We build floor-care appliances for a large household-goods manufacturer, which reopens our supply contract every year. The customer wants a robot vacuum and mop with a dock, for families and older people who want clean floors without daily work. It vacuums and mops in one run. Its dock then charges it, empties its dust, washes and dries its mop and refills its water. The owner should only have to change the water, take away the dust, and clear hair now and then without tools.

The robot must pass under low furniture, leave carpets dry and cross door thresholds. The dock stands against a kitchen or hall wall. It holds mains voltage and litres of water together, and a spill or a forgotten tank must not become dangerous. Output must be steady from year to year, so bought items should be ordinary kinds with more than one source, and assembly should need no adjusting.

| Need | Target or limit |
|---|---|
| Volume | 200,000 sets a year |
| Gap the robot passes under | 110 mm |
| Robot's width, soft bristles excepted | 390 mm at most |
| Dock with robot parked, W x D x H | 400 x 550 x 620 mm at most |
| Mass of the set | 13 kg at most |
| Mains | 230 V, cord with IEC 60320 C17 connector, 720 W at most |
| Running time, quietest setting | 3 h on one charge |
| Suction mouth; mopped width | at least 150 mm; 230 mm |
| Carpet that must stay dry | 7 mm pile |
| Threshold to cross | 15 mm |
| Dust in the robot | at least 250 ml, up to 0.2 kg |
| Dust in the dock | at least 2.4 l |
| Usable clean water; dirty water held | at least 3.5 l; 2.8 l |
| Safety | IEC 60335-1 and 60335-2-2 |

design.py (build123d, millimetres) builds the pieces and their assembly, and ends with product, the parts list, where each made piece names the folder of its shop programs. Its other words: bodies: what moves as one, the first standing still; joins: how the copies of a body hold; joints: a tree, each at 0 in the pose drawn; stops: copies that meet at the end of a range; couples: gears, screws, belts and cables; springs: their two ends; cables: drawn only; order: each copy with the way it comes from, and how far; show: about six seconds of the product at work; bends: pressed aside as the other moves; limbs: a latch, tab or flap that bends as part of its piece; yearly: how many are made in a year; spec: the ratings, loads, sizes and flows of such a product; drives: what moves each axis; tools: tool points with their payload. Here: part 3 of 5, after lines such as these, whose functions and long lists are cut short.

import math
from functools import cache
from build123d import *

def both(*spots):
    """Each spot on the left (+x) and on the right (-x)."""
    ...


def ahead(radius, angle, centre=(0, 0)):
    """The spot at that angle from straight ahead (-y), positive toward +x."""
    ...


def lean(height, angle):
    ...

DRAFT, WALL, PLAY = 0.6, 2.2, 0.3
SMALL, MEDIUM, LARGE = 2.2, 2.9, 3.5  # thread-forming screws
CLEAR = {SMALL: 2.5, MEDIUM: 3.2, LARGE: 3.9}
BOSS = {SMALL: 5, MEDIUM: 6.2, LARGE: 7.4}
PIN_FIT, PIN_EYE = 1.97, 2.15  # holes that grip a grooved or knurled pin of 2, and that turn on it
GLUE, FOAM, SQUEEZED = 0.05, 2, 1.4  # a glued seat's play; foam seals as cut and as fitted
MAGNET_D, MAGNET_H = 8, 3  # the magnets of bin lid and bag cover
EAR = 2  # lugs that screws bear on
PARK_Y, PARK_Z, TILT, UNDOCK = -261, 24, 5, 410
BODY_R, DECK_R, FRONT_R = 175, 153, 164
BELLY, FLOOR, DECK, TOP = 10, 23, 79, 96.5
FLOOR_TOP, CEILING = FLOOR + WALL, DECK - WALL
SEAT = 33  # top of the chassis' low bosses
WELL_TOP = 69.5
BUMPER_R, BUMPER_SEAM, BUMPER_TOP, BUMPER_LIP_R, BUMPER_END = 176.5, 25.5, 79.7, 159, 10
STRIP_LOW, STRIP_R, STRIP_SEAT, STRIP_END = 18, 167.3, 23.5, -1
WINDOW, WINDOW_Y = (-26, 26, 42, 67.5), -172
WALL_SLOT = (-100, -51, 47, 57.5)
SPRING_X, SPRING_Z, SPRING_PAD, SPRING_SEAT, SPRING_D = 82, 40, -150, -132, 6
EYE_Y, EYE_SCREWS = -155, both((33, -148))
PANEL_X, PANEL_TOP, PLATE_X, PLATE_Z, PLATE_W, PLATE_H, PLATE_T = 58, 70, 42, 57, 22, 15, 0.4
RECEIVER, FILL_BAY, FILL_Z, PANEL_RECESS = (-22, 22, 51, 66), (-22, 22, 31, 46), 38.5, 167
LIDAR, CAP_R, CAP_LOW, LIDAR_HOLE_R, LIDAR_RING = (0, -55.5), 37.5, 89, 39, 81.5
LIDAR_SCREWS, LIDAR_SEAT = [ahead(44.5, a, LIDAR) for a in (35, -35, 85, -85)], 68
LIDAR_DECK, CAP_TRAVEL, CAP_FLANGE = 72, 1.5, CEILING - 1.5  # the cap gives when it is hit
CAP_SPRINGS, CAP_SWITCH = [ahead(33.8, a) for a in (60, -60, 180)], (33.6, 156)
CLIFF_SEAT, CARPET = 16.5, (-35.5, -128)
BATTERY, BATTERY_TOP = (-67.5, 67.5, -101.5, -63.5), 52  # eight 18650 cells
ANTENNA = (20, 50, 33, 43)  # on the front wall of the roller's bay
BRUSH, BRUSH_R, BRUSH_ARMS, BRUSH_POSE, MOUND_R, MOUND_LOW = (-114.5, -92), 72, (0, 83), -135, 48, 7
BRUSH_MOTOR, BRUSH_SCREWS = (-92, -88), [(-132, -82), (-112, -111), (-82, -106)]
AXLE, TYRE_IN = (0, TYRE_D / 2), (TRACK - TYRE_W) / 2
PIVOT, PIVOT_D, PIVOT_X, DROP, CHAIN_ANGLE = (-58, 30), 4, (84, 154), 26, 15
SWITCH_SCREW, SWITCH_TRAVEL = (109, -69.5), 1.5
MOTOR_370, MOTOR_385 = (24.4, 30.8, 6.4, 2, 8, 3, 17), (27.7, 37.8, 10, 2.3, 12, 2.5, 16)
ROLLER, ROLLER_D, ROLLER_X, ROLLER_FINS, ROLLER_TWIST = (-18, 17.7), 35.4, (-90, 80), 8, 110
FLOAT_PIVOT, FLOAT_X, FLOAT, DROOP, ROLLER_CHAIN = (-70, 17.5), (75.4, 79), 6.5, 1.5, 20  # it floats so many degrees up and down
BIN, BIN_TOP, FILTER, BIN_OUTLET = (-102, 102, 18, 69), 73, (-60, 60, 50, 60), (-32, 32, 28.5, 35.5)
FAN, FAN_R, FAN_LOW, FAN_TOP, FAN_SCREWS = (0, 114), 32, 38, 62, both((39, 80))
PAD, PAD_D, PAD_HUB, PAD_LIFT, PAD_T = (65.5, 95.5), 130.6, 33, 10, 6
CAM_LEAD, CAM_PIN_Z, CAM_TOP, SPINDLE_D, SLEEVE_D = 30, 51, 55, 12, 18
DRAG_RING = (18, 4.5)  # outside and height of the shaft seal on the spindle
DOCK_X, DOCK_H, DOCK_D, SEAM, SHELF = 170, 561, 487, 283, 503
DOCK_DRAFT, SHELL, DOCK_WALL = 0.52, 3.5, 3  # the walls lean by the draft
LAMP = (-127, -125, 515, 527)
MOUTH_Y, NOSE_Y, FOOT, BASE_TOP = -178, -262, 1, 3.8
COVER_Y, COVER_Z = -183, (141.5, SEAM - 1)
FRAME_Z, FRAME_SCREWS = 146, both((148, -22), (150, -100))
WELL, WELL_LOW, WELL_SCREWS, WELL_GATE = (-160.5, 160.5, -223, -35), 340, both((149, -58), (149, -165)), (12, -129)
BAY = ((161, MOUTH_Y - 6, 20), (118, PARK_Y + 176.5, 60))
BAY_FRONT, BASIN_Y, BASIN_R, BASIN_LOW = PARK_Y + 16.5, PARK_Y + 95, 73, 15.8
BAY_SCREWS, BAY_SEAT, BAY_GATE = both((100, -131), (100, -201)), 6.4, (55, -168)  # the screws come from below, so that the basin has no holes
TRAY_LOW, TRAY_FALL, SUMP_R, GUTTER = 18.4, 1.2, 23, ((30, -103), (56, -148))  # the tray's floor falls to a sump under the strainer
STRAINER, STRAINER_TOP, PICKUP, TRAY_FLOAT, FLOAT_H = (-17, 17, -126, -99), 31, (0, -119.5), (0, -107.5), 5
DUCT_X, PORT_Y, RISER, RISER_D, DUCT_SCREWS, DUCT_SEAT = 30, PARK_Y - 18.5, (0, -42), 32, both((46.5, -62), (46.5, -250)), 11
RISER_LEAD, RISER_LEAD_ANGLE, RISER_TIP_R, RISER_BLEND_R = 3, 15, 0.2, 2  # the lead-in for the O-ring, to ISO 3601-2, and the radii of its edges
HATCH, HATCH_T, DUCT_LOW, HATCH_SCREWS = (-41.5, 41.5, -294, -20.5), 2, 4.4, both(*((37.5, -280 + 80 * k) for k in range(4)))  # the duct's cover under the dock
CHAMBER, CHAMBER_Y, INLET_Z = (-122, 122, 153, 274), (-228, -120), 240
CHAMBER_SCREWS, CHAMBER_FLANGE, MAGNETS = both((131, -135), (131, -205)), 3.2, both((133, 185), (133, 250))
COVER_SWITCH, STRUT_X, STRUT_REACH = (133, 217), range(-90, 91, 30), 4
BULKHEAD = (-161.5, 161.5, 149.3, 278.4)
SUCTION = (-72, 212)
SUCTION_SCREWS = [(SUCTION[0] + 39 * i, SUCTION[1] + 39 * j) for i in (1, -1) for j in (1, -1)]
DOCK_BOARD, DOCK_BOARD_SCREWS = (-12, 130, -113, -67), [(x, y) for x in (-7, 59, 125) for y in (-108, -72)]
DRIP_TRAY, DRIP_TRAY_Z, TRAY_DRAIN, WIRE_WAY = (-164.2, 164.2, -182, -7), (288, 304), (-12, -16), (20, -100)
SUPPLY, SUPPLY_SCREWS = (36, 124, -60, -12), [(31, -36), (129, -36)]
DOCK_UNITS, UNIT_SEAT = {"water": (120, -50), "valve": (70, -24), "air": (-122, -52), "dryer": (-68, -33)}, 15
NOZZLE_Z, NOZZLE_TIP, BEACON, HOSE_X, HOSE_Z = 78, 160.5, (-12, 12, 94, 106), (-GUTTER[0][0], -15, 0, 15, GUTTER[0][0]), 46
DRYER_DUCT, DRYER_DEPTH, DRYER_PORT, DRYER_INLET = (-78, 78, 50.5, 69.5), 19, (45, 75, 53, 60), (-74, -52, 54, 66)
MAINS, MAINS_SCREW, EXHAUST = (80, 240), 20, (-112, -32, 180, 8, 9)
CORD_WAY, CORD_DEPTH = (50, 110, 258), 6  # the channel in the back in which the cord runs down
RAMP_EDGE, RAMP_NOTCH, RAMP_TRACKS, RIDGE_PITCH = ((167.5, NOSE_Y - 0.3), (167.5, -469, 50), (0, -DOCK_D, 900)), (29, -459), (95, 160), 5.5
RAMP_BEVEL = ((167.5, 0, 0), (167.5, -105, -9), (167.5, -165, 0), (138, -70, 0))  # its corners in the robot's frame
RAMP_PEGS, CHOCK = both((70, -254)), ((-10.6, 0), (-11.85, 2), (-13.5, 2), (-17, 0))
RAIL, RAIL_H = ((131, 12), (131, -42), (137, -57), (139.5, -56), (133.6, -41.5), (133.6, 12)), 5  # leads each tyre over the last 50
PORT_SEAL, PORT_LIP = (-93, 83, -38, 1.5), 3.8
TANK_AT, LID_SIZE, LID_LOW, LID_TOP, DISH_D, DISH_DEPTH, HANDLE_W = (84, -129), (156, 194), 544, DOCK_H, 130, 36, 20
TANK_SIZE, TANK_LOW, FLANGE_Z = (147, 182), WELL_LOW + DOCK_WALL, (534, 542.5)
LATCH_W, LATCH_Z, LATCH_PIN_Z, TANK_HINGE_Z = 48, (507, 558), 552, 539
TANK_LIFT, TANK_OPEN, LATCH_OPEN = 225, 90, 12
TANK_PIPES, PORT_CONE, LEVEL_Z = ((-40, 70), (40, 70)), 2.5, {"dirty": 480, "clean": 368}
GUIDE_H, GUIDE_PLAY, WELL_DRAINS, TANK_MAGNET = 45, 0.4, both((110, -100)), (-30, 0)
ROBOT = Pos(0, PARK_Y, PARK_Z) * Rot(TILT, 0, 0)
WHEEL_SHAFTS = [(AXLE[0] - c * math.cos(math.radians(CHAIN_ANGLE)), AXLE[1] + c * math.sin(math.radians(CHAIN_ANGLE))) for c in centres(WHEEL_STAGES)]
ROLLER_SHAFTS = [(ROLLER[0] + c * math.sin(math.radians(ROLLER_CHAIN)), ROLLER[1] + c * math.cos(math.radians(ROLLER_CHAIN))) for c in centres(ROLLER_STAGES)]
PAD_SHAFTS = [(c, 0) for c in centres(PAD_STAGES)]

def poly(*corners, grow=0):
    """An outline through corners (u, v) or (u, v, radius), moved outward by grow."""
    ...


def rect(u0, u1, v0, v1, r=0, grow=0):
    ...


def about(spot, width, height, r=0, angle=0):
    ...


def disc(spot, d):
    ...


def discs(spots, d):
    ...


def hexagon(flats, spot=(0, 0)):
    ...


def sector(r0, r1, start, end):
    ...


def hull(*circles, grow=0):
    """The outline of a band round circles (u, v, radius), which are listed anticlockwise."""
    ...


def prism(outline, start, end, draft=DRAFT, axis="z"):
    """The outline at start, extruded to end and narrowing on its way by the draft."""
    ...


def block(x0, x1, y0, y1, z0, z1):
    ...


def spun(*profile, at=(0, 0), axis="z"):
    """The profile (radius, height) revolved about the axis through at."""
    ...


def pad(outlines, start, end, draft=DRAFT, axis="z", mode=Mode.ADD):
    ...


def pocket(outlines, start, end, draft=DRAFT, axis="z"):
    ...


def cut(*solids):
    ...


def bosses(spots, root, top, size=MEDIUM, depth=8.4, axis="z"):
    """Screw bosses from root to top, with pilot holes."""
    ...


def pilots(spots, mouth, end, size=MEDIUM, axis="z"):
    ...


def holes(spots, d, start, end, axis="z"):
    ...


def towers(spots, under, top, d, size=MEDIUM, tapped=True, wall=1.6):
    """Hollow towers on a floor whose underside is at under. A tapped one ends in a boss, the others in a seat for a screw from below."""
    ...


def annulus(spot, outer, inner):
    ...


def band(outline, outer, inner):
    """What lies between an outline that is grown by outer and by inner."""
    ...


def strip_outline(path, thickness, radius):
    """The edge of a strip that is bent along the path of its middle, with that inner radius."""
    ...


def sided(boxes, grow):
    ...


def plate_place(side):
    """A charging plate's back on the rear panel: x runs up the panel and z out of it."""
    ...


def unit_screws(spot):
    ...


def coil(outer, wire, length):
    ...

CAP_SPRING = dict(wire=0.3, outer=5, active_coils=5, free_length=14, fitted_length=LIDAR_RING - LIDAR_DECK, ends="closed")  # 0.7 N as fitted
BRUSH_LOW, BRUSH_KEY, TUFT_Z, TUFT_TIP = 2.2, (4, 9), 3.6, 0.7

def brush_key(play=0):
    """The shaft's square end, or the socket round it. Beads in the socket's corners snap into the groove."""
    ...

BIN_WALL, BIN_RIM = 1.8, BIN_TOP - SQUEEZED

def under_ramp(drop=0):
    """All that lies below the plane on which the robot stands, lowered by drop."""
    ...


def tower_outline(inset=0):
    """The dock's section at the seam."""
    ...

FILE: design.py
def tank_ports():
    """The clean tank's outlet, then the dirty tank's sludge and air pipes, in the dock."""
    return [(TANK_AT[0], TANK_AT[1] + TANK_PIPES[0][1])] + [(-TANK_AT[0] - x, TANK_AT[1] + y) for x, y in TANK_PIPES]


def lid_shape(grow=0):
    return rect(-LID_SIZE[0] / 2, LID_SIZE[0] / 2, -LID_SIZE[1] / 2, LID_SIZE[1] / 2, 12, grow=grow)


def tank_shape(grow=0):
    return rect(-TANK_SIZE[0] / 2, TANK_SIZE[0] / 2, -TANK_SIZE[1] / 2, TANK_SIZE[1] / 2, 12, grow=grow)


TANK_HINGE, LATCH_PIN = (-LID_SIZE[0] / 2 - 2, TANK_HINGE_Z), (LID_SIZE[0] / 2 + 2.5, LATCH_PIN_Z)


def hook_level(x):
    """The face on which the latch's hook bears. It is square to the line from the latch's pin, so that no load opens it.."""
    return FLANGE_Z[0] + lean(LID_SIZE[0] / 2 - 0.6 - x, 12)


def water_tank(ports, vented):
    """The latch is toward +x, the hinge toward -x."""
    low, high = FLANGE_Z
    with BuildPart() as part:
        pad(tank_shape(), high, TANK_LOW, DOCK_DRAFT)
        pad(lid_shape(-0.5), high, low, DRAFT)
        cut(prism(lid_shape(-2.3), low, high - 2.2) - prism(tank_shape(), high, low - 1, DOCK_DRAFT))
        pocket(tank_shape(-DOCK_WALL), high, TANK_LOW + DOCK_WALL, DOCK_DRAFT)
        pad(rect(TANK_HINGE[0] - 2.4, -LID_SIZE[0] / 2 + 1.5, -8, 8), high, TANK_HINGE_Z - 2.5)
        holes([TANK_HINGE], PIN_EYE, -9, 9, "y")
        inner, outer = LID_SIZE[0] / 2 - 3, LID_SIZE[0] / 2
        pocket(poly((inner, hook_level(inner)), (outer, hook_level(outer)), (outer, low - 1), (inner, low - 1)), -13, 13, 0, "y")
        if vented:
            pocket(about((0, TANK_SIZE[1] / 2), 2, 8), high, high - 1, 0)  # lets air in under the seal
        else:
            pad(disc(TANK_MAGNET, MAGNET_D + 4), TANK_LOW + DOCK_WALL, TANK_LOW + MAGNET_H + 2, 0)  # tells the dock that the tank is in
            holes([TANK_MAGNET], MAGNET_D + GLUE, TANK_LOW, TANK_LOW + MAGNET_H)
        pad(discs(ports, 14), TANK_LOW + DOCK_WALL, TANK_LOW + 12)
        pocket(discs(ports, 10.05), TANK_LOW + PORT_CONE, TANK_LOW + 12, -DOCK_DRAFT)
        cut(*(spun((0, TANK_LOW), (6.3, TANK_LOW), (4.5, TANK_LOW + PORT_CONE - 0.6), (4.48, TANK_LOW + PORT_CONE), (0, TANK_LOW + PORT_CONE), at=port) for port in ports))
    return part.part


def make_clean_tank():
    return water_tank([(0, TANK_PIPES[0][1])], vented=True)


def make_dirty_tank():
    return water_tank([(x, -y) for x, y in TANK_PIPES], vented=False)


def dish(grow=0):
    r = DISH_D / 2 + grow
    return spun((0, LID_TOP + 1), (r + 0.4, LID_TOP + 1), (r - 9, LID_TOP - DISH_DEPTH - grow, 10 + grow), (0, LID_TOP - DISH_DEPTH - grow))


@cache
def make_tank_lid():
    with BuildPart() as part:
        pad(lid_shape(), LID_LOW, LID_TOP)
        fillet(part.edges().group_by(Axis.Z)[-1], 2)
        pocket(lid_shape(-WALL), LID_LOW, LID_TOP - WALL)
        add(dish(WALL) & block(-90, 90, -90, 90, 500, LID_TOP - 1))
        cut(dish())
        # the wall that presses the seal, and the lugs for hinge and latch
        add(prism(tank_shape(-0.2), LID_TOP - WALL, LID_LOW - 0.3) - prism(tank_shape(-1.9), LID_TOP - WALL, LID_LOW - 0.3, -DRAFT))
        pad([rect(TANK_HINGE[0] - 2.4, -LID_SIZE[0] / 2 + 0.2, s * 8.3, s * 15) for s in (1, -1)], LID_LOW + 4, TANK_HINGE_Z - 2.5)
        pad(rect(LID_SIZE[0] / 2 - 1, LATCH_PIN[0] + 2, -18.3, 18.3), LATCH_PIN_Z + 2, LATCH_PIN_Z - 2)
        holes([TANK_HINGE], PIN_FIT, -16, 16, "y")
        holes([LATCH_PIN], PIN_EYE, -19, 19, "y")
    return part.part


HANDLE_Z = (LID_TOP - 10, LID_TOP - 2.5)


def make_tank_handle():
    """A trough with a round underside for the fingers; its cap closes it."""
    low, top = HANDLE_Z
    section = lambda t: poly((t - HANDLE_W / 2, top), (t - HANDLE_W / 2 + 0.2, low + t, 5 - t), (HANDLE_W / 2 - t - 0.2, low + t, 5 - t), (HANDLE_W / 2 - t, top))
    with BuildPart() as part:
        add(prism(section(0), -DISH_D, DISH_D, 0, "x") & dish())
        cut(prism(section(WALL), -DISH_D, DISH_D, 0, "x") & dish(-WALL))
    return part.part


def make_handle_cap():
    with BuildPart() as part:
        pad(about((0, 0), DISH_D - 2.4, HANDLE_W - 2.4, 2), HANDLE_Z[1], LID_TOP - 0.5, 10)
        pad(about((0, 0), DISH_D - 12, HANDLE_W - 2 * WALL - 0.3, 2), HANDLE_Z[1], HANDLE_Z[1] - 0.6, 0)
    return part.part


def make_tank_latch():
    back, face = LID_SIZE[0] / 2 + PLAY, LATCH_PIN[0] + 4.2
    outline = lambda grow=0: rect(-LATCH_W / 2, LATCH_W / 2, *LATCH_Z, 4, grow=grow)
    with BuildPart() as part:
        pad(outline(), back, face, 1, "x")
        pocket(outline(-2.2), back, face - 1.7, 1, "x")
        pad([about((s * (LATCH_W / 2 - 3.2), LATCH_PIN_Z), 4.4, 5.4) for s in (1, -1)], face - 1, back - 0.1, DRAFT, "x")
        # the hook, with a ramp that draws the lid down
        crest, heel, low = LID_SIZE[0] / 2 - 2.1, LID_SIZE[0] / 2 - 0.1, FLANGE_Z[0] - 0.05
        top = hook_level(crest) - 0.05
        pad(poly((face - 1, top + 0.1), (heel + 0.3, top), (heel, hook_level(heel) - 0.05), (crest, top), (crest - 1.6, low - 1), (crest - 1.6, low - 1.7), (crest + 0.2, low - 2.2),
                 (face - 1, low - 2.3)), -12, 12, 0, "y")
        cut(Pos(LATCH_PIN[0], 0, LATCH_PIN_Z) * Rot(0, LATCH_OPEN, 0) * block(-9, LID_SIZE[0] / 2 - LATCH_PIN[0], -LATCH_W, LATCH_W, 0, 9))  # meets the lid when open
        pocket(about((0, 525), 29, 4.5, 2), face, back, 0, "x")
        holes([LATCH_PIN], PIN_FIT, -LATCH_W, LATCH_W, "y")
    return part.part


TANK_SEAL = (1.5, -3)  # how far its edges lie outside the tank


def make_tank_seal():
    """Closed-cell foam, which the lid squeezes to 1.2.."""
    with BuildPart() as part:
        pad(band(tank_shape, *TANK_SEAL), FLANGE_Z[1], FLANGE_Z[1] + FOAM, 0)
    return part.part


def chamber_outline(grow=0):
    return rect(*CHAMBER, 10, grow=grow)


@cache
def make_bag_cover():
    low, high = COVER_Z
    skin = lambda inset: prism(tower_outline(inset), low - 1, high + 1, 0) & prism(rect(-DOCK_X + 0.05, DOCK_X - 0.05, low, high, grow=-inset), COVER_Y + bool(inset), -260, DRAFT, "y")
    rim, seat = CHAMBER_Y[0] - SQUEEZED, CHAMBER_Y[0] - 0.05
    with BuildPart() as part:
        add(skin(0))
        cut(skin(DOCK_WALL))
        pad(sided([(DOCK_X - DOCK_WALL, DOCK_X - 1.5, low + 1, high - 1)], 0), COVER_Y, MOUTH_Y - 0.5, DRAFT, "y")  # floor of the finger grooves
        # sealing wall and magnet seats
        add((prism(chamber_outline(2), rim, -260, -DRAFT, "y") - prism(chamber_outline(0.3), rim, -260, DRAFT, "y")) & skin(1))
        add([prism(disc(spot, MAGNET_D + 3), seat, -260, -DRAFT, "y") & skin(1) for spot in MAGNETS + [COVER_SWITCH]])
        holes(MAGNETS + [COVER_SWITCH], MAGNET_D + GLUE, seat, seat - MAGNET_H, "y")
        # struts that reach into the chamber's mouth and keep its roof and floor apart under suction
        tip, z0, z1 = CHAMBER_Y[0] + STRUT_REACH, CHAMBER[2] + PLAY, CHAMBER[3] - PLAY
        strut = poly((-260, z0 - 1.3), (rim - 0.3, z0 - 1.1), (rim - 0.3, z0 - 0.05), (tip - 1.5, z0), (tip, z0 + 1.2), (tip, z1 - 1.2), (tip - 1.5, z1), (rim - 0.3, z1 + 0.05), (rim - 0.3, z1 + 1.1), (-260, z1 + 1.3))
        add([prism(strut, x - 2, x + 2, 0, "x") & prism(rect(x - 0.7, x + 0.7, low, high), tip, -260, -DRAFT, "y") & skin(1) for x in STRUT_X])
    return part.part


def ramp_outline(grow=0):
    side, corner, middle = RAMP_EDGE
    return poly(side, (-side[0], side[1]), (-corner[0], *corner[1:]), middle, corner, grow=grow)


def ramp_notch(grow=0):
    r, y = RAMP_NOTCH
    return hull((0, y, r), (0, -DOCK_D - 30, r + 5), grow=grow)


def port_outline(grow=0):
    return rect(-DUCT_X, DUCT_X, PORT_Y - 10, PORT_Y + 10, 4, grow=grow)


def ramp_bevels(drop=0):
    """What two facets take off each side of the ramp, lowered by drop."""
    cutters = []
    for s in (1, -1):
        rear, low, front, inner = (Vector(s * x, y, z - drop) for x, y, z in RAMP_BEVEL)
        facets = [Plane(low, x_dir=inner - low, z_dir=(end - low).cross(inner - low) * way * s) for end, way in ((rear, 1), (front, -1))]
        above = [facet.location * block(-300, 300, -300, 300, 0, 60) for facet in facets]
        cutters.append(ROBOT * (above[0] & above[1] & block(*sorted((s * 120, s * 175)), -200, 10, -20, 3)))
    return cutters


@cache
def make_ramp():
    tongue = rect(-164, 164, NOSE_Y - 5, BAY_FRONT - 0.5)
    with BuildPart() as part:
        add(((prism(ramp_outline(), 0, 30, 1) - prism(ramp_notch(), 0, 30, -1)) & under_ramp()) - ramp_bevels())
        hollow = (prism(ramp_outline(-DOCK_WALL), 0, 30, 1) - prism(ramp_notch(DOCK_WALL), 0, 30, -1)) + prism(rect(-164.5, 164.5, NOSE_Y - 8, NOSE_Y + 1), 0, 30, 1)
        ribs = [prism(rect(x - 0.7, x + 0.7, -DOCK_D, NOSE_Y - 1), 0, 30, -DRAFT) for x, in both((48,), (85,), (122,))]
        ribs += [prism(rect(-170, 170, y - 0.7, y + 0.7), 0, 30, -DRAFT) for y in (-305, -350, -395)]
        cut((hollow & under_ramp(3)) - ramp_bevels(3) - ribs)
        add((prism(tongue, 0, 40, 0) & under_ramp()) - under_ramp(3) - ramp_bevels())
        add([prism(disc(spot, 12), BASE_TOP, 30, -DRAFT) & under_ramp(1) for spot in RAMP_PEGS])
        pocket(discs(RAMP_PEGS, 8.4), BASE_TOP, 21)
        pocket(port_outline(WALL + PLAY), 10, 30, 0)
        # the port seal's bed, and a chock before each tyre that holds the robot against the contacts
        cut(ROBOT * prism(rect(*PORT_SEAL, 3, grow=0.4), 0.1, -1, 8))
        add([ROBOT * prism(poly(*CHOCK, (CHOCK[-1][0], -0.5), (CHOCK[0][0], -0.5)), s * (TYRE_IN - 4), s * (RAIL[0][0] + 1), 0, "x") for s in (1, -1)])
        add([ROBOT * prism(poly(*((s * x, y) for x, y in RAIL)), -1.5, RAIL_H, 6) for s in (1, -1)])
        # tread grooves in both wheel tracks, and the dished rim of the caster notch
        grooves = [ROBOT * prism(poly((y - 1.9, 0.2), (y + 1.9, 0.2), (y + 0.8, -1), (y - 0.8, -1)), s * RAMP_TRACKS[0], s * (RAMP_TRACKS[1] if y < RAIL[2][1] - 3 else RAIL[0][0] - 1), 0, "x")
                   for s in (1, -1) for y in (-19 - RIDGE_PITCH * k for k in range(37))]
        cut(*grooves)
        cut(ROBOT * Pos(0, -PARK_Y, 0) * prism(ramp_notch(12), 0.2, -1.5, 82))
    return part.part


# ---- Dock: inside
FRAME_TOP, CHAMBER_SEAT, DOCK_BOARD_Z, DUCT_TOP = FRAME_Z + DOCK_WALL, 156, 166, 15.6
MOTOR_SNOUT = (52, 44, 10)
MOTOR_SEAT = CHAMBER_Y[1] + DOCK_WALL + SQUEEZED + MOTOR_SNOUT[2]


def make_port_seal():
    """Its lip meets the roller cover all round the mouth, so that the dock draws its air through the bin. It is built in the robot's frame."""
    with BuildPart() as part:
        pad(rect(*PORT_SEAL, 3), -1, 0, 0)
        add(prism(rect(*PORT_SEAL, 3), 0, PORT_LIP, 2) - prism(rect(*PORT_SEAL, 3, grow=-1.1), 0, PORT_LIP, -2))
        pocket(about((0, ROLLER[0] - 0.5), 2 * DUCT_X - 1, 19, 3.5), -1, 0, 0)
    return part.part


def bay_outline(grow=0):
    (x, y, r), (u, v, s) = BAY
    return poly((x, BAY_FRONT + grow), (x, y, r), (u, v, s), (-u, v, s), (-x, y, r), (-x, BAY_FRONT + grow), grow=grow)


def bay_back(z):
    """The y of the outside of the bay's rear wall at that height."""
    return BAY[1][1] + DOCK_WALL - lean(FRAME_Z - z, DOCK_DRAFT)


def basin_outline(grow=0):
    return hull((-PAD[0], BASIN_Y, BASIN_R), (PAD[0], BASIN_Y, BASIN_R), grow=grow)


def bay_mouth():
    """What is taken off the bay's wall in front, down to the floor that the robot drives on."""
    return prism(poly((MOUTH_Y, 0), (MOUTH_Y + 2, FRAME_Z + 40), (-320, FRAME_Z + 40), (-320, 0)), -220, 220, 0, "x") - under_ramp()


def bay_windows():
    outlines = [rect(*BEACON, 1), *sided([DRYER_PORT], 0), disc((0, NOZZLE_Z), 8), *(disc((x, HOSE_Z), 7.4) for x in HOSE_X)]
    return [prism(o, BAY[1][1] - 4, -40, 0, "y") for o in outlines]


@cache
def make_bay():
    with BuildPart() as part:
        add(prism(bay_outline(DOCK_WALL), FRAME_Z, 10, DOCK_DRAFT) - under_ramp(DOCK_WALL))
        room = prism(bay_outline(), FRAME_Z, 10, DOCK_DRAFT) - [prism(disc(spot, 10), 125, 10, -DRAFT) for spot in both((156.5, MOUTH_Y + 9))]
        cut(room - under_ramp(), bay_mouth())
        add(prism(basin_outline(2.2), 45, BASIN_LOW, 1) & under_ramp(1))
        pocket(basin_outline(), 45, BASIN_LOW + 2.3, 1)
        bosses(BAY_SCREWS, BASIN_LOW, BAY_SEAT, LARGE, 9.6)
        pad(disc(BAY_GATE, 5), BAY_SEAT, BASIN_LOW, -1)
        cut(*bay_windows())
    return part.part


def make_dryer_duct():
    """It lies on the back of the bay's wall, where its z is 0, and leads the warm air to a port behind each pad."""
    with BuildPart() as part:
        pad(rect(*DRYER_DUCT, 3), 0, -DRYER_DEPTH)
        pocket(rect(*DRYER_DUCT, 3, grow=-1.8), 0, 1.8 - DRYER_DEPTH)
        pocket(rect(*DRYER_INLET, 2), 1.8 - DRYER_DEPTH, -DRYER_DEPTH, 0)
    return part.part


def under_tray(rise=0):
    """All that lies below the wash tray's underside, raised by rise."""
    z, sump = TRAY_LOW + rise, (0, (STRAINER[2] + STRAINER[3]) / 2)
    return spun((0, 0), (200, 0), (200, z + lean(200 - SUMP_R, TRAY_FALL)), (SUMP_R, z), (0, z), at=sump)


@cache
def make_wash_tray():
    """A gutter leads the water under each turning pad, which scrubs itself on three ribs. These reach 2 into its pile."""
    floor = TRAY_LOW + 2
    with BuildPart() as part:
        add((prism(basin_outline(-0.4), 45, TRAY_LOW - 1, 1) & under_ramp(-1)) - under_tray())
        cut(prism(basin_outline(-2.4), 45, TRAY_LOW, 1) - under_tray(2))
        ribs = [about(ahead(43, a, (x, BASIN_Y)), 2, 48, 0, a) for x, in both((PAD[0],)) for a in (0, 120, 240)]
        gutters = lambda width: [hull(*((s * x, y, width / 2) for x, y in GUTTER)) for s in (1, -1)]
        add([(prism(rib, TRAY_LOW, 45) & under_ramp()) - under_tray(1) for rib in ribs + gutters(7.4)])
        cut(*(prism(groove, 45, floor) - under_ramp(3) for groove in gutters(4)), *(prism(core, TRAY_LOW, 45) & under_ramp(5) for core in gutters(3.6)))
        pad([rect(*sorted((s * (STRAINER[1] + 0.2), s * (STRAINER[1] + 1.7))), STRAINER[2] + 9, STRAINER[3] - 9) for s in (1, -1)], floor, floor + 3, 0)
        pad(disc(TRAY_FLOAT, 3.4), floor, STRAINER_TOP - 2)
        feet = [about((x, BASIN_Y - 10), 1.5, 80) for x, in both((40,), (85,))] + [disc((0, BASIN_Y), 4), about((0, STRAINER[2] + 8), 20, 1.5)]
        add([prism(foot, BASIN_LOW + 2.3, 30, -DRAFT) & under_tray(1) for foot in feet])
    return part.part


def strainer_slots():
    """They reach down to the sump's floor."""
    x0, x1, y0, y1 = STRAINER
    slots = [about((x, y), 1.8, 5) for x in range(-12, 13, 4) for y in (y0, y1)] + [about((x, y), 5, 1.8) for x in (x0, x1) for y in (y0 + 6, y1 - 6)]
    return [prism(slot, TRAY_LOW + 2, STRAINER_TOP - 4, 1) for slot in slots]


def make_strainer():
    """Its pipe takes the sludge hose, and ends 1 above the floor of the sump."""
    floor, roof = TRAY_LOW + 2, STRAINER_TOP - 1.5
    with BuildPart() as part:
        pad(rect(*STRAINER, 4), floor, STRAINER_TOP, 1)
        pocket(rect(*STRAINER, 4, grow=-1.5), floor, roof, 1)
        cut(*strainer_slots())
        pad(disc(PICKUP, 7.2), roof, floor + 1)
        pad(disc(PICKUP, 6.8), STRAINER_TOP, STRAINER_TOP + 6)
        pocket(disc(PICKUP, 4.6), floor + 1, STRAINER_TOP + 6)
        holes([(x, y) for x, in both((8.5,), (12,)) for y in range(STRAINER[2] + 5, STRAINER[3] - 4, 4)], 2, roof, STRAINER_TOP)
    return part.part


DUCT = (-DUCT_X, DUCT_X, PORT_Y - 10, RISER[1] + 17, 4)


def duct_channel(grow=0):
    return rect(*DUCT, grow=grow)


@cache
def make_floor_duct():
    roof = DUCT_TOP - 1.8
    with BuildPart() as part:
        pad([rect(*HATCH, 4)] + [rect(*sorted((x * 0.8, x)), y - 4, y + 4) for x, y in DUCT_SCREWS], DUCT_LOW, DUCT_LOW + 2, 0)
        pad(duct_channel(WALL), DUCT_LOW + 2, DUCT_TOP)
        add(prism(port_outline(WALL - 0.2), DUCT_TOP, 30) & under_ramp(1))
        pad(disc(RISER, RISER_D + 4.6), DUCT_TOP, DUCT_TOP + 15)
        towers(DUCT_SCREWS, DUCT_LOW, DUCT_SEAT + EAR, 10.4, tapped=False)
        pad(discs(HATCH_SCREWS, BOSS[SMALL]), DUCT_LOW + 2, DUCT_LOW + 7.5)
        pilots(HATCH_SCREWS, DUCT_LOW, DUCT_LOW + 6, SMALL)
        pocket(duct_channel(), DUCT_LOW, roof)
        pocket(port_outline(-0.6), roof, 30, -DRAFT)
        pocket(disc(RISER, RISER_D + 0.05), DUCT_TOP, DUCT_TOP + 15, -0.52)
        holes([RISER], RISER_D - 3.6, roof, DUCT_TOP)
    return part.part


def make_duct_cover():
    """It closes the duct from below, and comes off to clear a clog. Its cups meet the duct when the seal is squeezed."""
    with BuildPart() as part:
        pad(rect(*HATCH, 4), FOOT, FOOT + HATCH_T, 0)
        pad(discs(HATCH_SCREWS, 7.4), FOOT + HATCH_T, DUCT_LOW, 0)
        holes(HATCH_SCREWS, 4.8, FOOT, DUCT_LOW - 1.5)
        holes(HATCH_SCREWS, CLEAR[SMALL], DUCT_LOW - 1.5, DUCT_LOW)
    return part.part


DUCT_SEAL = (3.4, 0.2)  # how far its edges lie outside the channel


def make_duct_seal():
    with BuildPart() as part:
        pad(band(duct_channel, *DUCT_SEAL), 0, FOAM, 0)
    return part.part

def make_drip_tray():
    """The roof over the electrics. It hangs on the frame's towers, catches what drips from well and couplings, and drains into the wash tray. Hoses fit its collars tightly."""
    (low, top), seat = DRIP_TRAY_Z, WELL_LOW - 4
    sleeve = lambda spot, t: spun((0, low), (9.7 + t, low), (8.9 + t, seat - EAR + t), (0, seat - EAR + t), at=spot)
    with BuildPart() as part:
        pad(rect(*DRIP_TRAY, 8), top, low)
        pocket(rect(*DRIP_TRAY, 8, grow=-2), top, low + 2)
        add([sleeve(spot, EAR) for spot in WELL_SCREWS])
        pad(discs(tank_ports(), 11), low + 2, low + 10)
        pad(disc(WIRE_WAY, 22), low + 2, top + 6)
        pad(disc(TRAY_DRAIN, 6.8), low, low - 8)
        cut(*(sleeve(spot, 0) for spot in WELL_SCREWS))
        holes(WELL_SCREWS, CLEAR[LARGE], seat - EAR, seat)
        pocket(discs(tank_ports(), 7.2) + [disc(WIRE_WAY, 18)], low, top + 6)
        pocket(disc(TRAY_DRAIN, 4.2), low + 2, low - 8)
    return part.part


def contact_place(side):
    """On the dock frame, above the spot where the contact meets the robot's charging plate; x points away from the robot."""
    spot = (ROBOT * plate_place(side) * Pos(0, 0, PLATE_T)).position
    return Pos(spot.X, spot.Y, CHAMBER_SEAT) * Rot(0, 0, 90 - side * math.degrees(math.asin(PLATE_X / BODY_R)))


CONTACT_T, CONTACT_W, CONTACT_BEND, CONTACT_SCREW = 0.6, 10, 1.5, 19
CONTACT_FREE = 6  # degrees that the tongue stands further forward with the robot gone: 1.2 N on the plate
CONTACT_DROP = round((ROBOT * plate_place(1)).position.Z - CHAMBER_SEAT, 1)
CONTACT_PATH = ((CONTACT_SCREW + 6, CONTACT_T / 2), (9, CONTACT_T / 2), (0.1, CONTACT_DROP), (5, CONTACT_DROP - 6))


def contact_spots(reach):
    return [tuple((contact_place(side) * Pos(reach, 0, 0)).position)[:2] for side in (1, -1)]


def make_dock_contact():
    with BuildPart() as part:
        pad(strip_outline(CONTACT_PATH, CONTACT_T, CONTACT_BEND), -CONTACT_W / 2, CONTACT_W / 2, 0, "y")
        holes([(CONTACT_SCREW, 0)], CLEAR[MEDIUM], -1, 1)
    return part.part


FRAME_HOLES = ((143, -80), (-143, -80), (18, -17))


def flange_lean(spot):
    """What the draft takes off each face of the bag chamber's flange at that spot."""
    return lean(spot[1] - CHAMBER_Y[0], DOCK_DRAFT)


@cache
def make_dock_frame():
    with BuildPart() as part:
        pad(rect(-164.8, 164.8, CHAMBER_Y[0] + 2, -5.2, 12), FRAME_Z, FRAME_TOP, 0)
        pad([rect(-160, 160, y, y + 1.6) for y in (-150, -190)], FRAME_TOP, FRAME_TOP + 1.2, 0)
        pad(rect(SUCTION[0] - 25, SUCTION[0] + 25, -42, -40), FRAME_TOP, SUCTION[1] - 50)
        towers(WELL_SCREWS, FRAME_Z, WELL_LOW - 4 - EAR, 17, LARGE, wall=2.2)
        bosses(SUPPLY_SCREWS + contact_spots(CONTACT_SCREW), FRAME_TOP, CHAMBER_SEAT)
        for spot in CHAMBER_SCREWS:
            bosses([spot], FRAME_TOP, CHAMBER_SEAT + flange_lean(spot))
        bosses(DOCK_BOARD_SCREWS, FRAME_TOP, DOCK_BOARD_Z, depth=17)
        slots = [about(spot, 14, 14, 2) for spot in contact_spots(4.5)]
        slots.append(rect(CORD_WAY[0] - 5.5, CORD_WAY[1] + 5.5, -CORD_DEPTH - 5.4, 0))
        pocket([disc(RISER, RISER_D + 1), *slots, *discs(FRAME_SCREWS, CLEAR[LARGE]), *discs(FRAME_HOLES, 18), disc(TRAY_DRAIN, 9)], FRAME_Z, FRAME_TOP, 0)
    return part.part


@cache
def make_bag_chamber():
    front, back = CHAMBER_Y
    outside = back + DOCK_WALL
    with BuildPart() as part:
        pad(chamber_outline(DOCK_WALL), front, outside, DRAFT, "y")
        pad(sided([(CHAMBER[1], 136, CHAMBER_SEAT, CHAMBER_SEAT + CHAMBER_FLANGE)], 0), front, back - 8, DOCK_DRAFT, "y")
        # the bulkhead keeps a hand from the mains side while the cover is off, and carries the cover
        pad(rect(*BULKHEAD, 3), front, front + DOCK_WALL, 0, "y")
        pad(sided([(BULKHEAD[1] - 2.8, BULKHEAD[1] - 0.2, BULKHEAD[2] + 2.5, BULKHEAD[3] - 2.5)], 0), front + DOCK_WALL, MOUTH_Y - 1, DRAFT, "y")
        pad(discs(MAGNETS, MAGNET_D + 4), front + DOCK_WALL, front + 5, 0, "y")
        pad(disc((0, INLET_Z), RISER_D + 4.6), outside, outside + 12, DRAFT, "y")
        pocket(chamber_outline(), front, back, DRAFT, "y")
        bosses(SUCTION_SCREWS, outside, MOTOR_SEAT, LARGE, 11.5, "y")
        pocket(disc((0, INLET_Z), RISER_D + 0.05), back, outside + 12, -0.52, "y")
        pocket([about((SUCTION[0], SUCTION[1] + z), width, 5, 2) for z, width in ((0, 42), (7.5, 38), (-7.5, 38), (15, 24), (-15, 24))], back, outside, 0, "y")
        holes(MAGNETS, MAGNET_D + GLUE, front, front + MAGNET_H, "y")
        holes(CHAMBER_SCREWS, CLEAR[MEDIUM], CHAMBER_SEAT - 1, CHAMBER_SEAT + 4)
    return part.part


CHAMBER_SEAL, CHAMBER_FILTER = (3.4, 0), (-38, 38, -38, 38, 6)


def make_chamber_seal():
    with BuildPart() as part:
        pad(band(chamber_outline, *CHAMBER_SEAL), 0, FOAM, 0)
    return part.part


def make_motor_seal():
    with BuildPart() as part:
        pad(annulus((0, 0), *MOTOR_SNOUT[:2]), 0, FOAM, 0)
    return part.part


def make_chamber_filter():
    with BuildPart() as part:
        pad(rect(*CHAMBER_FILTER), 0, 6, 0)
    return part.part


RISER_Z, INLET_Y, STANDPIPE_Z = (DUCT_TOP, INLET_Z - 18), (RISER[1] - 18, CHAMBER_Y[1] - 18), (TANK_LOW + PORT_CONE, FLANGE_Z[0] - 8)
RISER_PIPE, INLET_PIPE, STANDPIPE = (RISER_D, 1.8, RISER_Z[1] - RISER_Z[0]), (RISER_D, 1.8, INLET_Y[0] - INLET_Y[1]), (10, 1, STANDPIPE_Z[1] - STANDPIPE_Z[0])


def make_riser():
    """Both ends have the lead-in, so that it goes in either way up."""
    d, wall, length = RISER_PIPE
    r, tip = d / 2, d / 2 - lean(RISER_LEAD, RISER_LEAD_ANGLE)
    with BuildPart() as part:
        add(spun((r - wall, 0), (tip, 0, RISER_TIP_R), (r, RISER_LEAD, RISER_BLEND_R), (r, length - RISER_LEAD, RISER_BLEND_R), (tip, length, RISER_TIP_R), (r - wall, length)))
    return part.part


def make_inlet_pipe():
    return coil(*INLET_PIPE)


def make_standpipe():
    return coil(*STANDPIPE)


# ---- Bought parts
@cache
def make_screw(d, length, flange=0):
    """A thread-forming pan head screw with a cross recess."""
    r, h = (flange or 1.9 * d) / 2, 0.83 * d
    head = [(r, 0), (r, 0.6), (0.95 * d, 0.6), (0.95 * d, 0.55 * h)] if flange else [(r, 0), (r, 0.55 * h)]
    with BuildPart() as part:
        add(spun((0, -length), (0.1 * d, -length), (d / 2, 0.8 * d - length), (d / 2, 0), *head, (0.62 * d, h), (0, h)))
        pocket([about((0, 0), d, 0.2 * d, 0, a) for a in (0, 90)], h, 0.5 * h, 0)
    return part.part


@cache
def make_machine_screw(d, length):
    r, h = {3: (2.8, 2.4), 2.5: (2.5, 2.1)}[d]
    with BuildPart() as part:
        add(spun((0, -length), (0.38 * d, -length), (d / 2, 0.35 - length), (d / 2, 0), (r, 0), (r, 0.45 * h), (0.57 * r, h), (0, h)))
        pocket([about((0, 0), d, 0.2 * d, 0, a) for a in (0, 90)], h, 0.5 * h, 0)
    return part.part


def make_nut():
    """ISO 10511 M3."""
    with BuildPart() as part:
        pad(hexagon(5.5), 0, 2.4, 0)
        pad(disc((0, 0), 5.2), 2.4, 4, 14)
        holes([(0, 0)], 3, 0, 4)
    return part.part


@cache
def make_pin(d, length):
    with BuildPart() as part:
        pad(disc((0, 0), d), 0, length, 0)
        chamfer(part.edges().filter_by(GeomType.CIRCLE), 0.2)
    return part.part


BEARING_688, BEARING_685, BEARING_6801 = (8, 10.6, 16, 5), (5, 6.9, 11, 5), (12, 14.9, 21, 5)


def make_inner_ring(size):
    return coil(size[1], (size[1] - size[0]) / 2, size[3])


def make_outer_ring(size):
    return coil(size[2], (size[2] - size[1]) / 2 - 0.03, size[3])


@cache
def make_motor(size, encoder=False):
    """Its face is on z = 0 and its shaft points to +z."""
    can, length, boss, shaft, _, screw, spacing = size
    with BuildPart() as part:
        add(spun((0, 1.7), (boss / 2, 1.7), (boss / 2, 0), (can / 2, 0, 1), (can / 2, -length, 0.5), (0, -length)))
        pad([about((x, 0), 0.5, 2.5) for x in (-8, 8)], -length, -length - 3, 0)
        if encoder:
            pad(disc((0, 0), can - 1), -length - 1.5, -length - 3, 0)
            pad(about((-8.5, 0), 4.5, 11), -length - 3, -length - 7.5, 0)
        holes([(0, spacing / 2), (0, -spacing / 2)], screw, 0, -3.5)
        holes([(0, 0)], shaft + 0.1, 2, -length - 3)
    return part.part


@cache
def make_motor_shaft(size, encoder=False):
    with BuildPart() as part:
        pad(disc((0, 0), size[3]), size[4], -size[1] - 4 * encoder, 0)
        if encoder:
            pad(disc((0, 0), 11), -size[1] - 3.5, -size[1] - 6, 0)  # eight-pole magnet
    return part.part


def ears(spots, centre, low):
    pad([hull((*spot, 3.6), (*centre, 6)) for spot in spots], low, low + EAR, 0)
    holes(spots, CLEAR[MEDIUM], low, low + EAR)


def make_brush_drive():
    with BuildPart() as part:
        pad(hull((*BRUSH, 14.5), (*BRUSH_MOTOR, 13)), FLOOR_TOP, 39, 0)
        pad(disc(BRUSH_MOTOR, MOTOR_370[0]), 39, 66, 0)
        pad(disc(BRUSH, 10.8), FLOOR_TOP, 14, 0)
        ears(BRUSH_SCREWS[:2], BRUSH, SEAT)
        ears(BRUSH_SCREWS[2:], BRUSH_MOTOR, SEAT)
        holes([BRUSH], 7.1, 14, 34)
    return part.part


def make_brush_shaft():
    with BuildPart() as part:
        add(spun((0, 33.9), (3.5, 33.9), (3.5, 13.9), (5.4, 13.9), (5.4, BRUSH_KEY[1]), (0, BRUSH_KEY[1])))
        add(brush_key())
    return part.part


def make_lidar_base():
    """With its motor and the round belt that turns the head."""
    low, motor = LIDAR_SEAT - EAR, (-42, 28)
    with BuildPart() as part:
        add(spun((0, low), (38, low), (38, LIDAR_DECK), (5.1, LIDAR_DECK), (5.1, low + 1), (0, low + 1)))
        pad([sector(36.6, 38, a - 6, a + 6) for a in (-90, 30, 150)], LIDAR_DECK, CAP_FLANGE - CAP_TRAVEL, 0)
        ears([(x - LIDAR[0], y - LIDAR[1]) for x, y in LIDAR_SCREWS], (0, 0), low)
        pad(hull((*motor, 12), (-20, 13, 15)), low, low + 2, 0)
        pad(disc(motor, 24), low, low - 12.5, 0)
        pad(hull((*motor, 5), (-27, 18, 5)), low + 3.5, low + 5.5, 0)
        pad(disc(motor, 7), low + 2, low + 6.5, 0)
        holes(CAP_SPRINGS, CAP_SPRING["outer"] + 0.4, LIDAR_DECK - EAR, LIDAR_DECK)
        holes([ahead(*CAP_SWITCH)], 3.4, low, LIDAR_DECK)
    return part.part


def make_lidar_head():
    with BuildPart() as part:
        add(spun((0, LIDAR_SEAT - 0.9), (5, LIDAR_SEAT - 0.9), (5, LIDAR_DECK + 0.2), (30, LIDAR_DECK + 0.2), (30, 92.5, 2), (0, 92.5)))
        holes([(-11, 85.3), (13, 85.3)], 7, -31, -22, "y")
    return part.part


def make_cap_switch():
    """A light barrier; its slot lies along y."""
    with BuildPart() as part:
        pad(about((0, 0), 7, 5), LIDAR_DECK, LIDAR_DECK + 4.6, 0)
        pocket(about((0, 0), 2.6, 5), LIDAR_DECK + 1.5, LIDAR_DECK + 4.6, 0)
    return part.part


def make_blower():
    with BuildPart() as part:
        add(spun((16, FAN_LOW - 2), (16, FAN_LOW), (FAN_R, FAN_LOW, 6), (FAN_R, FAN_TOP, 6), (18, FAN_TOP), (18, FAN_TOP + 8), (0, FAN_TOP + 8), (0, FAN_LOW - 2)))
        pad(rect(13, 31, FAN_LOW + 2, FAN_TOP - 2, 3), 0, -39.5, 0, "x")
        pad(about((0, 19), 4, 4), FAN_TOP, FAN_TOP + 2, 0)
        pad(about((0, -2), 24, 20, 2), FAN_TOP + 8, FAN_TOP + 9.6, 0)
        cut(spun((0, FAN_LOW - 2), (14, FAN_LOW - 2), (14, FAN_LOW + 2), (FAN_R - 2, FAN_LOW + 2, 4), (FAN_R - 2, FAN_TOP - 2, 3), (1.55, FAN_TOP - 2), (1.55, FAN_TOP + 6), (0, FAN_TOP + 6)))
        pocket(rect(14.5, 29.5, FAN_LOW + 3.5, FAN_TOP - 3.5, 2), -5, -40, 0, "x")
    return part.part


def make_impeller():
    with BuildPart() as part:
        add(spun((0, FAN_LOW + 8), (4, FAN_LOW + 8), (8, FAN_TOP - 6), (27, FAN_TOP - 5), (27, FAN_TOP - 4), (1.5, FAN_TOP - 4), (1.5, FAN_TOP + 5.9), (0, FAN_TOP + 5.9)))
        pad([Rot(0, 0, 40 * k) * about((19, 0), 19, 0.8, 0, 50) for k in range(9)], FAN_TOP - 4.5, FAN_LOW + 6, 0)
    return part.part


BATTERY_SOCKET = (BATTERY[0] + 14, BATTERY[2] + 9)


def make_drag_ring():
    """A radial shaft seal. Its garter spring presses the lip on the spindle with about 5 N, which keeps water out and brakes it with 15 N mm, so that the cam can work."""
    r, h, lip = DRAG_RING[0] / 2 + 0.05, DRAG_RING[1], SPINDLE_D / 2 - 0.3
    with BuildPart() as part:
        add(spun((r, 0), (r, h), (lip + 0.9, h), (lip + 0.9, 2.2), (lip, 1.2), (lip + 0.6, 0.3), (lip + 1.7, 0.3), (lip + 1.7, h - 1), (r - 0.9, h - 1), (r - 0.9, 0)))
    return part.part


def make_antenna():
    """Its back is on z = 0."""
    x0, x1, z0, z1 = ANTENNA
    with BuildPart() as part:
        pad(about((0, 0), x1 - x0, z1 - z0, 1), 0, 0.8, 0)
    return part.part


def make_bin_valve():
    """An umbrella valve; z = 0 is the underside of the bin's top."""
    with BuildPart() as part:
        add(spun((0, -2.4), (3, -2.4), (10, -0.6), (10, 0), (8.8, 0), (2.1, -1), (2.1, BIN_WALL), (2.8, BIN_WALL), (1.5, BIN_WALL + 1.2), (0, BIN_WALL + 1.2)))
    return part.part


def make_battery():
    with BuildPart() as part:
        pad(rect(*BATTERY[2:], BELLY + 2.1, BATTERY_TOP, 6), *BATTERY[:2], 0, "x")
        pad(about(BATTERY_SOCKET, 18, 5), BATTERY_TOP - 1, BATTERY_TOP + 5.5, 0)
    return part.part


def make_filter():
    x0, x1, y0, y1 = FILTER
    low = FLOOR_TOP + BIN_WALL
    pleats = [(x0 + 3 + 3 * k, y1 - 1 if k % 2 else y0 + 1.8) for k in range(39)]
    with BuildPart() as part:
        pad(rect(*FILTER), low, BIN_RIM, 0)
        pocket(rect(x0 + 3.5, x1 - 3.5, y0, y1), low + 2, BIN_RIM - 2, 0)
        pad(poly(*pleats, *((x, y - 0.8) for x, y in pleats[::-1])), low + 1, BIN_RIM - 1, 0)
    return part.part


def make_muffler():
    with BuildPart() as part:
        pad(poly((-58, 124, 2), (-104, 124, 2), (-84, 144, 20), (-58, 156, 2)), FLOOR_TOP, WELL_TOP, 0)
    return part.part


def make_cliff_sensor():
    with BuildPart() as part:
        pad(about((0, 0), 21, 9.5, 1), CLIFF_SEAT, FLOOR, 0)
        pad(about((0, 0), 18.5, 7.5, 1), CLIFF_SEAT, CLIFF_SEAT - 1.2, 0)
        pad(discs([(-4.5, 0), (4.5, 0)], 5), CLIFF_SEAT - 1.2, CLIFF_SEAT - 2.2, 25)
        pad(about((0, 0), 8, 5), FLOOR, FLOOR + 4, 0)
    return part.part


def make_carpet_sensor():
    with BuildPart() as part:
        add(spun((0, 12), (5.5, 12, 0.8), (5.5, CLIFF_SEAT), (6.5, CLIFF_SEAT), (6.5, FLOOR), (3, FLOOR), (3, FLOOR + 4), (0, FLOOR + 4)))
    return part.part


def make_front_sensor():
    with BuildPart() as part:
        pad(rect(*WINDOW[:2], EYE_Y, EYE_Y + 12, 2), SEAT, WINDOW[3] - 1, 0)
        ears(EYE_SCREWS, (0, EYE_Y + 6.5), SEAT)
        holes([(x, 55) for x in (-18, 0, 18)], 8, EYE_Y, EYE_Y + 2, "y")
    return part.part


def make_wall_sensor():
    r = BUMPER_R - WALL - 0.05
    y0, y1, z0, z1 = WALL_SLOT
    radius = lambda z: r - lean(z - (STRIP_LOW + 1), DRAFT) + lean(BUMPER_SEAM - STRIP_LOW - 1, DRAFT)
    with BuildPart() as part:
        add(spun((r - 4.5, z0 - 4), (radius(z0 - 4), z0 - 4), (radius(z1 + 4), z1 + 4), (r - 4.5, z1 + 4)) & block(-180, -120, y0 - 4, y1 + 4, 0, 90))
    return part.part


def make_light_barrier():
    """Its origin is on its screw; the slot looks ahead."""
    with BuildPart() as part:
        pad(rect(-6, 6, -15, -4.5), SEAT, SPRING_Z + 5, 0)
        ears([(0, 0)], (0, -8), SEAT)
        pocket(rect(-1.6, 1.6, -16, -8), SEAT + 3, SPRING_Z + 6, 0)
    return part.part


PLUNGER, PLUNGER_TIP = (99, SEAT + 3.5), PIVOT[0] - 4.7


def make_wheel_switch(side):
    """A detector switch on a lug."""
    y = PLUNGER_TIP
    with BuildPart() as part:
        pad(rect(*sorted((side * 92.5, side * 105.3)), y - 8.5, y - 2), SEAT, SEAT + 5.8, 0)
        pad(hull((side * SWITCH_SCREW[0], SWITCH_SCREW[1], 3.3), (side * 102, y - 5.3, 3)), SEAT, SEAT + EAR, 0)
        holes([(side * SWITCH_SCREW[0], SWITCH_SCREW[1])], CLEAR[MEDIUM], SEAT, SEAT + EAR)
        holes([(side * PLUNGER[0], PLUNGER[1])], 2.1, y - 2, y - 7.5, "y")
    return part.part


def make_plunger():
    """Its tip is on z = 0. The arm's flag holds it in, 0.5 short of its end."""
    with BuildPart() as part:
        add(spun((0, -7), (1, -7), (1, 0, 0.8), (0, 0)))
    return part.part


def make_receiver():
    with BuildPart() as part:
        pad(rect(*RECEIVER, 2, grow=-3.5 - GLUE), PANEL_RECESS + 0.5, PANEL_RECESS - 1.8, 0, "y")
        pad(rect(*RECEIVER, 2, grow=-2), PANEL_RECESS - 1.8, PANEL_RECESS - 8, 0, "y")
    return part.part


def make_fill_valve():
    y = PANEL_RECESS
    with BuildPart() as part:
        add(spun((0, y - 12), (6, y - 12), (6, y - 1.8), (4.48, y - 1.8), (4.48, y + 2), (4, y + 2), (2, y - 1.5), (2, y - 10.5), (0, y - 10.5), at=(0, FILL_Z), axis="y"))
        pad(disc((y - 9, FILL_Z), 3), 5, 12, 0, "x")
        holes([(y - 9, FILL_Z)], 1.8, 0, 12, "x")
    return part.part


def footed(build):
    """A unit on a foot with two lugs; z = 0 is the foot's underside."""
    with BuildPart() as part:
        build()
        ears(unit_screws((0, 0)), (0, 0), 0)
    return part.part


def make_mop_pump():
    def body():
        pad(about((0, 0), 30, 20, 3), 0, 14, 0)
        pad(disc((-4, 0), 18), 14, 36, 0)
        pad(discs([(10, -5), (10, 5)], 3), 14, 21, 0)
    return footed(body)


def make_speaker():
    def body():
        pad(about((0, 0), 34, 22, 5), 0, 26, 0)
        pocket(about((0, 0), 28, 16, 7), 26, 23, 30)
    return footed(body)


def make_dock_pump(d):
    def body():
        pad(about((0, 0), 32, 40, 4), 0, 6, 0)
        add(spun((0, 6), (d / 2 - 2, 6), (d / 2 - 2, 48), (d / 2, 48), (d / 2, 76, 2), (0, 76)))
        pad(discs([(-7, 0), (7, 0)], 6), 76, 88, 0)
    return footed(body)


def make_diverter():
    """One inlet and two outlets, each shut until its coil is on."""
    def body():
        pad([about((x, 0), 14.4, 22, 2) for x in (-7.8, 7.8)], 0, 24, 0)
        pad(about((0, 0), 30, 22, 2), 24, 34, 0)
        pad(discs([(-9, 0), (0, 0), (9, 0)], 6), 34, 46, 0)
    return footed(body)


def make_dryer():
    x, y = DOCK_UNITS["dryer"]
    x0, x1, z0, z1 = DRYER_INLET
    snout = lambda grow: rect(x0 - x, x1 - x, z0 - UNIT_SEAT, z1 - UNIT_SEAT, 2, grow=grow)
    end = bay_back(z1 + 2) + DRYER_DEPTH + 0.1 - y

    def body():
        pad(about((0, 0), 30, 30, 2), 0, 24, 0)
        pad(disc((0, 42), 50), -15, 19, 0, "x")
        pad(snout(2), -10, end, 0, "y")
        pocket(snout(0), end, -10, 0, "y")
        holes([(0, 42)], 28, -15, 5, "x")
    return footed(body)


def make_supply():
    with BuildPart() as part:
        pad(rect(*SUPPLY, 2), CHAMBER_SEAT, CHAMBER_SEAT + 32, 0)
        for spot in SUPPLY_SCREWS:
            ears([spot], ((SUPPLY[0] + SUPPLY[1]) / 2, spot[1]), CHAMBER_SEAT)
        pocket([about((x, -36), 3, 30) for x in range(50, 115, 8)], CHAMBER_SEAT + 32, CHAMBER_SEAT + 30, 0)
    return part.part


def make_suction_motor():
    """Its flange is on z = 0, its inlet toward -z."""
    with BuildPart() as part:
        snout, bore, length = MOTOR_SNOUT
        add(spun((0, -length), (snout / 2, -length), (snout / 2, 0), (50, 0), (50, 70, 4), (32, 74), (32, 94, 3), (0, 94)))
        pad(about((0, 0), 88, 88, 5), 0, 2.5, 0)
        holes([(x - SUCTION[0], z - SUCTION[1]) for x, z in SUCTION_SCREWS], CLEAR[LARGE], 0, 2.5)
        holes([(0, 0)], bore, -length, 20)
        pocket([about(ahead(41, 45 * k), 14, 7, 2, 45 * k) for k in range(8)], 76, 60, 0)
    return part.part


RISER_SEAL_Z = -33


def make_elbow():
    """Its origin is where the axes meet; the sockets look down and ahead. The lower one pushes on, with an O-ring."""
    with BuildPart() as part:
        pad(poly((19, 19, 30), (-21, 19), (-21, -21), (19, -21)), -19, 19, 0, "x")
        pad(disc((0, 0), 38), -21, -38, 0)
        pad(disc((0, 0), 38), -21, -38, 0, "y")
        pad(disc((0, 0), 40), RISER_SEAL_Z + 3.5, RISER_SEAL_Z - 3.5, 0)
        pocket(poly((14, 14, 25), (-16, 14), (-16, -16), (14, -16)), -14, 14, 0, "x")
        for axis in "zy":
            holes([(0, 0)], RISER_D + 0.05, -18, -38, axis)
            holes([(0, 0)], RISER_D - 4.4, -15, -18, axis)
        holes([(0, 0)], RISER_D + 3.1, RISER_SEAL_Z + 1.3, RISER_SEAL_Z - 1.3)
    return part.part


def make_dust_bag():
    x0, x1, z0, z1 = CHAMBER
    shape = lambda grow: rect(x0 + 2, x1 - 2, z0 + 1.2, z1 - 3, 14, grow=grow)
    front, back = CHAMBER_Y[0] + STRUT_REACH + 0.3, CHAMBER_Y[1] - 7
    with BuildPart() as part:
        pad(shape(0), front, back, 0, "y")
        pad(about((0, INLET_Z), 56, 52, 4), back, back + 2, 0, "y")
        pocket(shape(-1), front + 1, back - 1, 0, "y")
        holes([(0, INLET_Z)], RISER_D - 1, back + 2, back - 1, "y")
    return part.part


def make_mains_inlet():
    """IEC 60320 C18; its flange's back is on z = 0."""
    with BuildPart() as part:
        pad(poly((-25, 0, 3), (-15.5, -12, 2), (15.5, -12, 2), (25, 0, 3), (15.5, 12, 2), (-15.5, 12, 2), grow=1), 0, 3, 0)
        pad(about((0, 0), 27, 19.5, 2), 0, -16, 0)
        pocket(poly((-12, -8), (12, -8), (12, 3), (7, 8), (-7, 8), (-12, 3)), 3, -13, 0)
        pad([about(spot, 2, 4) for spot in both((7, -2))], 0, -24, 0)
        holes(both((MAINS_SCREW, 0)), 3.2, 0, 3)
    return part.part


def make_beacon():
    y = BAY[1][1] - lean(FRAME_Z - BEACON[2], DOCK_DRAFT)
    with BuildPart() as part:
        pad(rect(*BEACON, 1, grow=-GLUE), y, y + DOCK_WALL + 0.2, 0, "y")
        pad(rect(*BEACON, 1, grow=2), y + DOCK_WALL + 0.2, y + 12, 0, "y")
    return part.part


def make_nozzle():
    """Its soft stem lies along the robot's way. It bends into the fill valve's funnel, and its bead seals in the bore behind it over 5 of travel."""
    y, tip = bay_back(NOZZLE_Z + 7), NOZZLE_TIP
    with BuildPart() as part:
        add(spun((0, y + 12), (3, y + 12), (3, y + 3), (6, y + 3), (6, y), (4.15, y), (4.15, y - 3.15), (5, y - 3.15), (4, y - 6), (0, y - 6), at=(0, NOZZLE_Z), axis="y"))
        add(ROBOT * spun((0, tip + 17.5), (3.4, tip + 17.5), (1.85, tip + 10), (1.85, tip + 2.2), (2.25, tip + 1.5), (1.5, tip), (0, tip), at=(0, FILL_Z), axis="y"))
        cut(ROBOT * prism(disc((0, FILL_Z), 2), tip, tip + 40, 0, "y"))
    return part.part


def make_tank_socket():
    with BuildPart() as part:
        add(spun((2.5, WELL_LOW - 14), (3.5, WELL_LOW - 14), (3.5, WELL_LOW - 3), (10, WELL_LOW - 3), (10, WELL_LOW), (8.2, WELL_LOW), (8.2, TANK_LOW - 1.2), (9.4, TANK_LOW - 1.2),
                 (8.4, TANK_LOW), (4.35, TANK_LOW), (4.35, TANK_LOW + 7), (3, TANK_LOW + 11), (2.5, TANK_LOW + 11)))
    return part.part


def make_tank_valve():
    with BuildPart() as part:
        low = TANK_LOW + PORT_CONE
        add(spun((4.5, low), (5, low), (5, TANK_LOW + 12), (7, TANK_LOW + 12), (7, TANK_LOW + 22), (2, TANK_LOW + 22), (2, TANK_LOW + 11), (4.05, TANK_LOW + 11), (4.05, low + 1)))
    return part.part


def make_status_lamp():
    with BuildPart() as part:
        pad(rect(*LAMP, 0.9, grow=-GLUE), -235, -231, 0, "y")
        pad(rect(*LAMP, 0.9, grow=2), -231, -228.5, 0, "y")
    return part.part


def make_foot():
    with BuildPart() as part:
        pad(disc((0, 0), 20), 0, -FOOT, 0)
    return part.part


def make_level_sensor():
    """Its face is on z = 0."""
    with BuildPart() as part:
        add(spun((0, 0), (14, 0), (14, 17, 2), (0, 17)))
    return part.part


def make_hall_sensor():
    """Its face is on z = 0."""
    with BuildPart() as part:
        pad(about((0, 0), 12, 8, 1), 0, 5, 0)
    return part.part


def make_tray_float():
    with BuildPart() as part:
        add(spun((2, 0), (6, 0, 0.8), (6, FLOAT_H, 0.8), (2, FLOAT_H)))
    return part.part


def make_float_valve():
    """z = 0 is the mouth of the air pipe. Air comes in from below its splash skirt, and a rising float shuts it."""
    r = STANDPIPE[0] / 2 + GLUE / 2
    with BuildPart() as part:
        add(spun((r, -10), (r + 1.5, -10), (r + 1.5, 0), (10.5, 0), (10.5, -22), (12, -22), (12, 12, 2), (0, 12), (0, 10.5), (10.5, 10.5), (10.5, 1.5), (r - 1, 1.5), (r - 1, 0), (r, 0)))
        pocket([sector(r + 2, 10, a + 10, a + 80) for a in range(0, 360, 90)], 0, 1.5, 0)
    return part.part

def make_return_bend():
    """z = 0 is the mouth of the sludge pipe; the outlet looks down, toward +x."""
    r, reach = STANDPIPE[0] / 2, 8
    with BuildPart() as part:
        add(Solid.revolve(annulus((0, 0), 2 * r + 3, 2 * r - 2), 180, Axis((reach, 0, 0), (0, 1, 0))))
        pad([annulus((0, 0), 2 * r + 3, 2 * r + GLUE), annulus((2 * reach, 0), 2 * r + 3, 2 * r - 2)], 0, -10, 0)
    return part.part


def make_riser_seal():
    with BuildPart() as part:
        add(Solid.make_torus(16.75, 1))
    return part.part


# ---- Where the pieces lie
SIDES = {"left": 1, "right": -1}
TURNS = {"+z": Rot(0, 0, 0), "-z": Rot(180, 0, 0), "+x": Rot(0, 90, 0), "-x": Rot(0, -90, 0), "+y": Rot(-90, 0, 0), "-y": Rot(90, 0, 0)}


def at(spot, level, way="+z"):
    """On that spot of an outline and at that level, with the piece's z pointing that way."""
    u, v = spot
    return Pos({"z": (u, v, level), "x": (level, u, v), "y": (u, level, v)}[way[1]]) * TURNS[way]


def row(spots, level, way="+z", frame=ROBOT):
    return [frame * at(spot, level, way) for spot in spots]


def wheel_place(side, shaft, x):
    """On a shaft of the wheel's gear train; z points outward and x along the train."""
    return ROBOT * Plane((side * x, *WHEEL_SHAFTS[shaft]), x_dir=Vector(0, 1, 0).rotate(Axis.X, -CHAIN_ANGLE), z_dir=(side, 0, 0)).location


def roller_place(shaft, x):
    return ROBOT * Plane((x, *ROLLER_SHAFTS[shaft]), x_dir=Vector(0, 0, -1).rotate(Axis.X, -ROLLER_CHAIN), z_dir=(1, 0, 0)).location


def mop_place(side, z=0, turn=0):
    return ROBOT * Pos(side * PAD[0], PAD[1], z) * Rot(0, 0, 90 - 90 * side + turn)


def mop_gear_place(side, shaft, z):
    return mop_place(side, z) * Pos(*PAD_SHAFTS[shaft]) * Rot(0, 180, 0)
